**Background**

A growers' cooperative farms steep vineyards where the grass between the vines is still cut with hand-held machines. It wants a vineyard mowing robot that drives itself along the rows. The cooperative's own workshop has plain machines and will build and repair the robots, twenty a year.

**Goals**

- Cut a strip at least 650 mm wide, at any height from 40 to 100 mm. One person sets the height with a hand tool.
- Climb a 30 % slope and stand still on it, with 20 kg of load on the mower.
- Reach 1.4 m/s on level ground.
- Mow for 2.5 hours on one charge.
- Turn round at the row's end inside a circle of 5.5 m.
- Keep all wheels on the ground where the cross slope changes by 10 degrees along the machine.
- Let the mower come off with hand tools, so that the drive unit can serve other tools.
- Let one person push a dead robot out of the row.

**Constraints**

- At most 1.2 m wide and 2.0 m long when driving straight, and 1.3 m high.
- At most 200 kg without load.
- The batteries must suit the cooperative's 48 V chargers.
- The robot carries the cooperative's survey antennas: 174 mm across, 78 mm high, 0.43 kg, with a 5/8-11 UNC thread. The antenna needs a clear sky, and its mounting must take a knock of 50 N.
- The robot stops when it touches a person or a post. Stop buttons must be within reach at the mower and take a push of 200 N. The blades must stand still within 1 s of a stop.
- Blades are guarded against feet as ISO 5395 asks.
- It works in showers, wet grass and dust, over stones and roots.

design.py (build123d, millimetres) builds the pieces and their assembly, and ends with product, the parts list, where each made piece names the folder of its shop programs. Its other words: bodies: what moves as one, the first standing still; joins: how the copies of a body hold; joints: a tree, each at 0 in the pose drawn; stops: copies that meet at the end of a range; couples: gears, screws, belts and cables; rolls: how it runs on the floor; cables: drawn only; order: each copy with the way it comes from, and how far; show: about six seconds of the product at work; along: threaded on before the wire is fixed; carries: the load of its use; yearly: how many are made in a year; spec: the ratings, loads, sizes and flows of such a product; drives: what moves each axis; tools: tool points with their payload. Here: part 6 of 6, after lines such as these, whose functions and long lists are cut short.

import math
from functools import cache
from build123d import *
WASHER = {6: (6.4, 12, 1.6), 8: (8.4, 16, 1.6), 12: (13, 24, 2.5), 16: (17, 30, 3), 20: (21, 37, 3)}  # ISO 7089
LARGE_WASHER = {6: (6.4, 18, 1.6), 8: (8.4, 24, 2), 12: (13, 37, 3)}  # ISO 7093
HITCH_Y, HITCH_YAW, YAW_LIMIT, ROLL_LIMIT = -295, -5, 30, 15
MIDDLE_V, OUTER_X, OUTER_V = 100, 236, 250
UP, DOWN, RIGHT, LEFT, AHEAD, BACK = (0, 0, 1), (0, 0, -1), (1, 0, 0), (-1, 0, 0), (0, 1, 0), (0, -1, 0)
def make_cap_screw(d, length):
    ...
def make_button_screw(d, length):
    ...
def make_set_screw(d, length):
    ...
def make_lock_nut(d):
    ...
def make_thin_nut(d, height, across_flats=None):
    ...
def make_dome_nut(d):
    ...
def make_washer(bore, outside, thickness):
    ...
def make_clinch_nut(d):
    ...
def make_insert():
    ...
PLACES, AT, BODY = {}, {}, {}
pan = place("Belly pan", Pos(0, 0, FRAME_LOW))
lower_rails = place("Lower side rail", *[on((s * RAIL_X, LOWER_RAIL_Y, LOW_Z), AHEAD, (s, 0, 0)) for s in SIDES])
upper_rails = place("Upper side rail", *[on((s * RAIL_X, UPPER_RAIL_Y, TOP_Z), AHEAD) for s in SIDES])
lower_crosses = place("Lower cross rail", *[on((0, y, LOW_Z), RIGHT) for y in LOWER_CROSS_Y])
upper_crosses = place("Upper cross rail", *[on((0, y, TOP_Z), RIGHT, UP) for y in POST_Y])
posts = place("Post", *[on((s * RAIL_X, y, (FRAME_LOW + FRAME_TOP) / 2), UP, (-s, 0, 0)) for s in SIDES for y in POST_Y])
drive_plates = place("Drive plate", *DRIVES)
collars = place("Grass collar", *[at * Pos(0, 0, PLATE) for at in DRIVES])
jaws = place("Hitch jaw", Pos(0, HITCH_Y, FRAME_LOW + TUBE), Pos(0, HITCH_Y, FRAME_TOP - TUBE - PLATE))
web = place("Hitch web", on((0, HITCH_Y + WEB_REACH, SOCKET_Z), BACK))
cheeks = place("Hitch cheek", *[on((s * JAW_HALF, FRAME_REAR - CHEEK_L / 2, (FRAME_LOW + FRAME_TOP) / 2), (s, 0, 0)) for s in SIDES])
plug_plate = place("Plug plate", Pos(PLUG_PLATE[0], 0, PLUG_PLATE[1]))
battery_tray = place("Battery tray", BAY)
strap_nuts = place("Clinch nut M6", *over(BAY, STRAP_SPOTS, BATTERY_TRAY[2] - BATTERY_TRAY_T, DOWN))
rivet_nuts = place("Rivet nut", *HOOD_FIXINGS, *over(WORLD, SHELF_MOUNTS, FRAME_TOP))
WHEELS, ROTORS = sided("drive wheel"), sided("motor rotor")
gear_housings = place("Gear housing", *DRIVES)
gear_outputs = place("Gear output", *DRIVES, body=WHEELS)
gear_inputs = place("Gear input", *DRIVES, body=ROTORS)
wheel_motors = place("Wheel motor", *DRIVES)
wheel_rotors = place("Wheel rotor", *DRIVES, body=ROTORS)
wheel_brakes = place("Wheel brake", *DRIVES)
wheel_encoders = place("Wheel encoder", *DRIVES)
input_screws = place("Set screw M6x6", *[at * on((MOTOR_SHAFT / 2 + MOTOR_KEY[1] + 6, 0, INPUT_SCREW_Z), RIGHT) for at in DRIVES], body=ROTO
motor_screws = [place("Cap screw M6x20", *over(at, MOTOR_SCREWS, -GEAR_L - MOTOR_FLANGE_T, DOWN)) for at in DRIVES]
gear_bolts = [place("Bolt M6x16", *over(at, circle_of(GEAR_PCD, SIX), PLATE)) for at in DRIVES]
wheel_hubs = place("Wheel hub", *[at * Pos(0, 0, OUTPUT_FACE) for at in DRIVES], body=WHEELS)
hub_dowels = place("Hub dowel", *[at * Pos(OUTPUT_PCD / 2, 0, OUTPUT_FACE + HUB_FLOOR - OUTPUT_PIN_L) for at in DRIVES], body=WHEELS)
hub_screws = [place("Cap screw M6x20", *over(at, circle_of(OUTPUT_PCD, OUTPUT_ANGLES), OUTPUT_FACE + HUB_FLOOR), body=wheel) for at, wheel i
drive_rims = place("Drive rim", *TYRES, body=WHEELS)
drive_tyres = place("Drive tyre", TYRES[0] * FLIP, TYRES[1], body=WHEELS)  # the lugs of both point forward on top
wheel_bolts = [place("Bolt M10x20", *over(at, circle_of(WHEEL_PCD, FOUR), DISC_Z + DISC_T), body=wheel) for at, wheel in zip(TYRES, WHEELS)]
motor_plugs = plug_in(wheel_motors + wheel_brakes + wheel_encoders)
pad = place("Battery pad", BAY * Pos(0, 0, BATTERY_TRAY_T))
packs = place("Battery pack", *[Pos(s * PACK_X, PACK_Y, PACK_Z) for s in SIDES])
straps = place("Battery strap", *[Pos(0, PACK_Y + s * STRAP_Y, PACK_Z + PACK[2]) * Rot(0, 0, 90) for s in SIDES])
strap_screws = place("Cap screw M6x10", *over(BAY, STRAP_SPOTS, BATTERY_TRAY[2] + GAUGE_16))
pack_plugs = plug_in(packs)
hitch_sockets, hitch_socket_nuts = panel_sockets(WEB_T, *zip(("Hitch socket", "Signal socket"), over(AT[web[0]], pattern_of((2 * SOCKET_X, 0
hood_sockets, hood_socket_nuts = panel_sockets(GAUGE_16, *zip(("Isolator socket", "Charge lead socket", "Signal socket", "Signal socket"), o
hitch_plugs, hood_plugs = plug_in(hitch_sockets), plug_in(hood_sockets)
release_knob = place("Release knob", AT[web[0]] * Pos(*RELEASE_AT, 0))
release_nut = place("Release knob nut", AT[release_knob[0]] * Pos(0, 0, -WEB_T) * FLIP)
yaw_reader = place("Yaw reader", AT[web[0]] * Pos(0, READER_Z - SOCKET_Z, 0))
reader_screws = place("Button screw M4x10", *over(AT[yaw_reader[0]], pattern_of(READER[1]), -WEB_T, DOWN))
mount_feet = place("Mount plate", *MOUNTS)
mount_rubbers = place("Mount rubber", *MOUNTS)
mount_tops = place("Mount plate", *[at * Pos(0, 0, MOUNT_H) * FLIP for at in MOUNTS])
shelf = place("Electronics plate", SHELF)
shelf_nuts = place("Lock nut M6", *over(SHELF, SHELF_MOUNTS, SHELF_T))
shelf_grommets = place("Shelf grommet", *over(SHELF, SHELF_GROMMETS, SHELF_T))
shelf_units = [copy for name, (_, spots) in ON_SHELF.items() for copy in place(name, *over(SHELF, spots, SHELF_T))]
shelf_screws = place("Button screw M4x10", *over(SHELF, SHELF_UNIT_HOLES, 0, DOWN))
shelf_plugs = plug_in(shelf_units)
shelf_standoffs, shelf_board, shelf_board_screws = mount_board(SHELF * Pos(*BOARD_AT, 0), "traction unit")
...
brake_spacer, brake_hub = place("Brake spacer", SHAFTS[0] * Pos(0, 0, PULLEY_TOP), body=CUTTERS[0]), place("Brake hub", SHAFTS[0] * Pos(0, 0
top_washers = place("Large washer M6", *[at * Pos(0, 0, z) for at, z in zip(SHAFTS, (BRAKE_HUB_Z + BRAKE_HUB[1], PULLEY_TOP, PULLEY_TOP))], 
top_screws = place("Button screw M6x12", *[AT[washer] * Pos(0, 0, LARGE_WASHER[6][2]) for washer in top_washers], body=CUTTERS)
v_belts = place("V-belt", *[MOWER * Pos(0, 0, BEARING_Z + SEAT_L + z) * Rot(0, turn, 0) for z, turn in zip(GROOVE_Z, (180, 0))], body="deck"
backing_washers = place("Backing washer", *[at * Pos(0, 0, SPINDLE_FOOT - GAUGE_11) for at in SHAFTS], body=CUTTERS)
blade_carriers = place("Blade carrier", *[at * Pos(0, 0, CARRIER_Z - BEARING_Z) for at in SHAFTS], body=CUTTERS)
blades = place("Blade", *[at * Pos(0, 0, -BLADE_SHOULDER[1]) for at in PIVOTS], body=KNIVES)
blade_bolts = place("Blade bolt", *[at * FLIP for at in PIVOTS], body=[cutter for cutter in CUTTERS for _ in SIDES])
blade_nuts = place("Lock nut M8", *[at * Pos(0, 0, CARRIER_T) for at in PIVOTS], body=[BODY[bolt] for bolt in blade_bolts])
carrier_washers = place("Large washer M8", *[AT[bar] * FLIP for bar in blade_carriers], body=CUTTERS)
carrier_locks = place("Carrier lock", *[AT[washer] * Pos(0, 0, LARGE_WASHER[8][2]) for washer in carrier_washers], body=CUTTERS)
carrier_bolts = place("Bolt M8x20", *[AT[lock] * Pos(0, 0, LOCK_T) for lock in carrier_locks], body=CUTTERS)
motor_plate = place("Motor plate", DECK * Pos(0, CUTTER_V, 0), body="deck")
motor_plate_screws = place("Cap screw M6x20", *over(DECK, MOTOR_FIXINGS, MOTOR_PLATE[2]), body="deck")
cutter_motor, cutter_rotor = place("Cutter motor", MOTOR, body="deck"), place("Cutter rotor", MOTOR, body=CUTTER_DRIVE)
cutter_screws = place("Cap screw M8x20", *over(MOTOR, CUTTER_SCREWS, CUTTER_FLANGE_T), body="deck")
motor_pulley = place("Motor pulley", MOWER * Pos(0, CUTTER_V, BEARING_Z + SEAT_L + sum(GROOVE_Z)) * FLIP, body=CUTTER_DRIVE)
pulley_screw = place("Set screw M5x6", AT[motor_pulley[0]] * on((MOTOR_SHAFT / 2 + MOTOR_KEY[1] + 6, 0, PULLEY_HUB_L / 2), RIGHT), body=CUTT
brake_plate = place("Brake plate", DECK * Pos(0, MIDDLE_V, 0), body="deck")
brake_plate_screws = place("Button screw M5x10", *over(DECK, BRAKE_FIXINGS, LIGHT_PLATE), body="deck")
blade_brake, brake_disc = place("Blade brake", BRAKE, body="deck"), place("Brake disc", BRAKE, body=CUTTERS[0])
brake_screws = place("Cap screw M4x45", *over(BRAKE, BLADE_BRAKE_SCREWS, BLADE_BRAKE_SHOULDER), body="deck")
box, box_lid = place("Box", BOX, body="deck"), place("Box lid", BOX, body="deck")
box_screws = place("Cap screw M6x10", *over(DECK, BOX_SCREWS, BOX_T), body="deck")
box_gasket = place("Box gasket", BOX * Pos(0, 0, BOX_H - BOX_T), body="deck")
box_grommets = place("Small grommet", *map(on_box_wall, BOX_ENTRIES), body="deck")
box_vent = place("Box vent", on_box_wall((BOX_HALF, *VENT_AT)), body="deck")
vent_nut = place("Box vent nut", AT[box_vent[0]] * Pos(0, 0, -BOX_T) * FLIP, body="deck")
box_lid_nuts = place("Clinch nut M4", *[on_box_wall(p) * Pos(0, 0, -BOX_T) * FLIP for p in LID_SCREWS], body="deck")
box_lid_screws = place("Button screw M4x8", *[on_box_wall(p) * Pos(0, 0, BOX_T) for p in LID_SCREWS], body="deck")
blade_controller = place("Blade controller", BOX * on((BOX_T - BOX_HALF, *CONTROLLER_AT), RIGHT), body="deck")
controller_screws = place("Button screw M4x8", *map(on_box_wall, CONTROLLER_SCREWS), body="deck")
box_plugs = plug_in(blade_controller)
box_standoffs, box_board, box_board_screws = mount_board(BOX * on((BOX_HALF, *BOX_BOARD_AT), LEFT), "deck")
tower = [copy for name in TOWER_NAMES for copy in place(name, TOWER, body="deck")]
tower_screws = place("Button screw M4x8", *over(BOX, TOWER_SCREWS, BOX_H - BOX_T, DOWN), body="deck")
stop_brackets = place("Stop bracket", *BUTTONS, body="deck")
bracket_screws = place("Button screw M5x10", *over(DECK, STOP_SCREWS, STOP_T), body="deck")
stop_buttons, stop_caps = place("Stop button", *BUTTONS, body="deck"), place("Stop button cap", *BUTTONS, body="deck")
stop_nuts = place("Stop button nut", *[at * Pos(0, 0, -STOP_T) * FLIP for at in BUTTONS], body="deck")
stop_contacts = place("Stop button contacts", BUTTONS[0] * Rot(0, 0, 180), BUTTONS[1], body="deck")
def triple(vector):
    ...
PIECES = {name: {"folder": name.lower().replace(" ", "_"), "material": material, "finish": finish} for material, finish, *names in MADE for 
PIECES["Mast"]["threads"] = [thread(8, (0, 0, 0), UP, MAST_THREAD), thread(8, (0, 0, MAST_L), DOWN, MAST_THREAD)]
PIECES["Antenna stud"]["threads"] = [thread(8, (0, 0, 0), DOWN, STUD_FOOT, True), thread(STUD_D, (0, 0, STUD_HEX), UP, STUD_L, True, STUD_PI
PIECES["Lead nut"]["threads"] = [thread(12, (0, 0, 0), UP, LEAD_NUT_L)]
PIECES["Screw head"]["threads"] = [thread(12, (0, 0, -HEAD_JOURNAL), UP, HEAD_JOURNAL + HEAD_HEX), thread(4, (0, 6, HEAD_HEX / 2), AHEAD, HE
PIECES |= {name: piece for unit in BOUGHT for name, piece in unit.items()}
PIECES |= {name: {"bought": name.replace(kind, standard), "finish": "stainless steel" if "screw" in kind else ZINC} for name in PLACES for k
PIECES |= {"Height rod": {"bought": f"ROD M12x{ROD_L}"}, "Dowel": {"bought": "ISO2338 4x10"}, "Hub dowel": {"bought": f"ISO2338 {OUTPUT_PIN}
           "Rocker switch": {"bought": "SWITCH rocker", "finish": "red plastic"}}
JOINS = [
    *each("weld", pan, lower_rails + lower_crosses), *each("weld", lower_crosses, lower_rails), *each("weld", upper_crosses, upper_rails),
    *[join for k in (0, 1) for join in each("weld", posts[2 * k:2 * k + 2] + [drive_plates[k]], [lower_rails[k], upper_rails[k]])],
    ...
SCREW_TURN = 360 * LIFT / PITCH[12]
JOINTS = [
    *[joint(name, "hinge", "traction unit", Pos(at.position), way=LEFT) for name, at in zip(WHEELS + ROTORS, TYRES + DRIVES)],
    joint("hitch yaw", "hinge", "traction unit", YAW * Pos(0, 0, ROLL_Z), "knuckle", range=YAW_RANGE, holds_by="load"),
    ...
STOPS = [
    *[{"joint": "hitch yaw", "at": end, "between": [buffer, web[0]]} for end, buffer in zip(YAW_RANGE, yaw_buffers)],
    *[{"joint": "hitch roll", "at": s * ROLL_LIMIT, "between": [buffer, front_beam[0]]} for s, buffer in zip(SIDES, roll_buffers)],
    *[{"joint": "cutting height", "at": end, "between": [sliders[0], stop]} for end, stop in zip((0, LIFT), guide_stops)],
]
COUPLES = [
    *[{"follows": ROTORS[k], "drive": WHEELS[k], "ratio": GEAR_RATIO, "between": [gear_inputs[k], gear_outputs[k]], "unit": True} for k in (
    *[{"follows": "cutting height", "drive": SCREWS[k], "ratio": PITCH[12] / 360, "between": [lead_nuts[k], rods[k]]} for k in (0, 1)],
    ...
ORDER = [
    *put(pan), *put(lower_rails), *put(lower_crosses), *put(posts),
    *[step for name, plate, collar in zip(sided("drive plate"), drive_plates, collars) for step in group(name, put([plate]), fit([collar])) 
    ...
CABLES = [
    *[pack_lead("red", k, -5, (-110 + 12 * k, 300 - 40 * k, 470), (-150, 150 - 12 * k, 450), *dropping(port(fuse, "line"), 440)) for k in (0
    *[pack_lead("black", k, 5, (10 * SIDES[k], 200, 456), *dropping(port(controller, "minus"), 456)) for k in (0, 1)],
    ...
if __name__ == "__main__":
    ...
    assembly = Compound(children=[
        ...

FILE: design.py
        *[at * make_button_screw(5, 16) for at in PLACES["Button screw M5x16"]],  # Button screw M5x16
        *[at * make_button_screw(6, 10) for at in PLACES["Button screw M6x10"]],  # Button screw M6x10
        *[at * make_button_screw(6, 12) for at in PLACES["Button screw M6x12"]],  # Button screw M6x12
        *[at * make_cap_screw(3, 6) for at in PLACES["Cap screw M3x6"]],  # Cap screw M3x6
        *[at * make_cap_screw(4, 30) for at in PLACES["Cap screw M4x30"]],  # Cap screw M4x30
        *[at * make_cap_screw(4, 45) for at in PLACES["Cap screw M4x45"]],  # Cap screw M4x45
        *[at * make_cap_screw(5, 30) for at in PLACES["Cap screw M5x30"]],  # Cap screw M5x30
        *[at * make_cap_screw(6, 10) for at in PLACES["Cap screw M6x10"]],  # Cap screw M6x10
        *[at * make_cap_screw(6, 20) for at in PLACES["Cap screw M6x20"]],  # Cap screw M6x20
        *[at * make_cap_screw(8, 20) for at in PLACES["Cap screw M8x20"]],  # Cap screw M8x20
        *[at * make_clinch_nut(4) for at in PLACES["Clinch nut M4"]],  # Clinch nut M4
        *[at * make_clinch_nut(5) for at in PLACES["Clinch nut M5"]],  # Clinch nut M5
        *[at * make_clinch_nut(6) for at in PLACES["Clinch nut M6"]],  # Clinch nut M6
        *[at * make_dome_nut(8) for at in PLACES["Dome nut M8"]],  # Dome nut M8
        *[at * make_dome_nut(12) for at in PLACES["Dome nut M12"]],  # Dome nut M12
        *[at * make_insert() for at in PLACES["Insert M5"]],  # Insert M5
        *[at * make_washer(*LARGE_WASHER[6]) for at in PLACES["Large washer M6"]],  # Large washer M6
        *[at * make_washer(*LARGE_WASHER[8]) for at in PLACES["Large washer M8"]],  # Large washer M8
        *[at * make_washer(*LARGE_WASHER[12]) for at in PLACES["Large washer M12"]],  # Large washer M12
        *[at * make_lock_nut(4) for at in PLACES["Lock nut M4"]],  # Lock nut M4
        *[at * make_lock_nut(5) for at in PLACES["Lock nut M5"]],  # Lock nut M5
        *[at * make_lock_nut(6) for at in PLACES["Lock nut M6"]],  # Lock nut M6
        *[at * make_lock_nut(8) for at in PLACES["Lock nut M8"]],  # Lock nut M8
        *[at * make_lock_nut(10) for at in PLACES["Lock nut M10"]],  # Lock nut M10
        *[at * make_lock_nut(16) for at in PLACES["Lock nut M16"]],  # Lock nut M16
        *[at * make_lock_nut(20) for at in PLACES["Lock nut M20"]],  # Lock nut M20
        *[at * make_set_screw(4, 5) for at in PLACES["Set screw M4x5"]],  # Set screw M4x5
        *[at * make_set_screw(5, 6) for at in PLACES["Set screw M5x6"]],  # Set screw M5x6
        *[at * make_set_screw(6, 6) for at in PLACES["Set screw M6x6"]],  # Set screw M6x6
        *[at * make_thin_nut(6, 3) for at in PLACES["Thin nut M6"]],  # Thin nut M6
        *[at * make_thin_nut(8, 4) for at in PLACES["Thin nut M8"]],  # Thin nut M8
        *[at * make_thin_nut(12, 6) for at in PLACES["Thin nut M12"]],  # Thin nut M12
        *[at * make_washer(*WASHER[6]) for at in PLACES["Washer M6"]],  # Washer M6
        *[at * make_washer(*WASHER[8]) for at in PLACES["Washer M8"]],  # Washer M8
        *[at * make_washer(*WASHER[12]) for at in PLACES["Washer M12"]],  # Washer M12
        *[at * make_washer(*WASHER[16]) for at in PLACES["Washer M16"]],  # Washer M16
        *[at * make_washer(*WASHER[20]) for at in PLACES["Washer M20"]],  # Washer M20
    ])

product = {
    "name": "Vineyard mowing robot",
    "yearly": 20,
    "pieces": PIECES,
    "bodies": {body: [copy for copy in BODY if BODY[copy] == body] for body in BODY.values()},
    "joins": JOINS,
    "joints": JOINTS,
    "stops": STOPS,
    "couples": COUPLES,
    "drives": [
        *[{"joint": WHEELS[k], "by": [wheel_motors[k], wheel_rotors[k]], "rated": 80, "peak": 160, "speed": 430, "brake": True} for k in (0, 1)],
        {"joint": CUTTERS[0], "by": cutter_motor + cutter_rotor, "rated": 4, "peak": 9, "speed": 21600, "brake": True},
    ],
    "tools": [{"on": deck[0], "at": triple((DECK * Pos(0, OUTER_V, 0)).position), "payload_kg": 20}],
    "carries": [{"on": deck, "newtons": 200}],
    "rolls": {"along": list(AHEAD), "wheels": [list(pair) for pair in zip(WHEELS + SUPPORTS, drive_tyres + support_tyres)]},
    "cables": CABLES,
    "order": ORDER,
    "show": [
        {"move": {"hitch yaw": -HITCH_YAW, "roll": 300, CUTTERS[0]: 1440}, "seconds": 1.5},
        {"move": {"roll": 1100, CUTTERS[0]: 5040}, "seconds": 2, "steady": True},
        {"move": {SCREWS[0]: SCREW_TURN * 0.75}, "seconds": 1.5},
        {"move": {"hitch yaw": 28, "roll": 1400, CUTTERS[0]: 6480}, "seconds": 1.2},
        {"move": {"hitch yaw": -12, "roll": 1700, CUTTERS[0]: 7920}, "seconds": 1.2},
    ],
    "spec": {"grams": 171400, "volts": 48, "watts": 1100, "run_hours": 2.5,
             "loads": [{"on": stop_caps[0], "newtons": 200, "way": list(DOWN)}, {"on": dome[1], "newtons": 50, "way": list(BACK)},
                       {"joint": WHEELS[0], "newton_metres": 160}, {"joint": SCREWS[0], "newton_metres": 2}]},
}
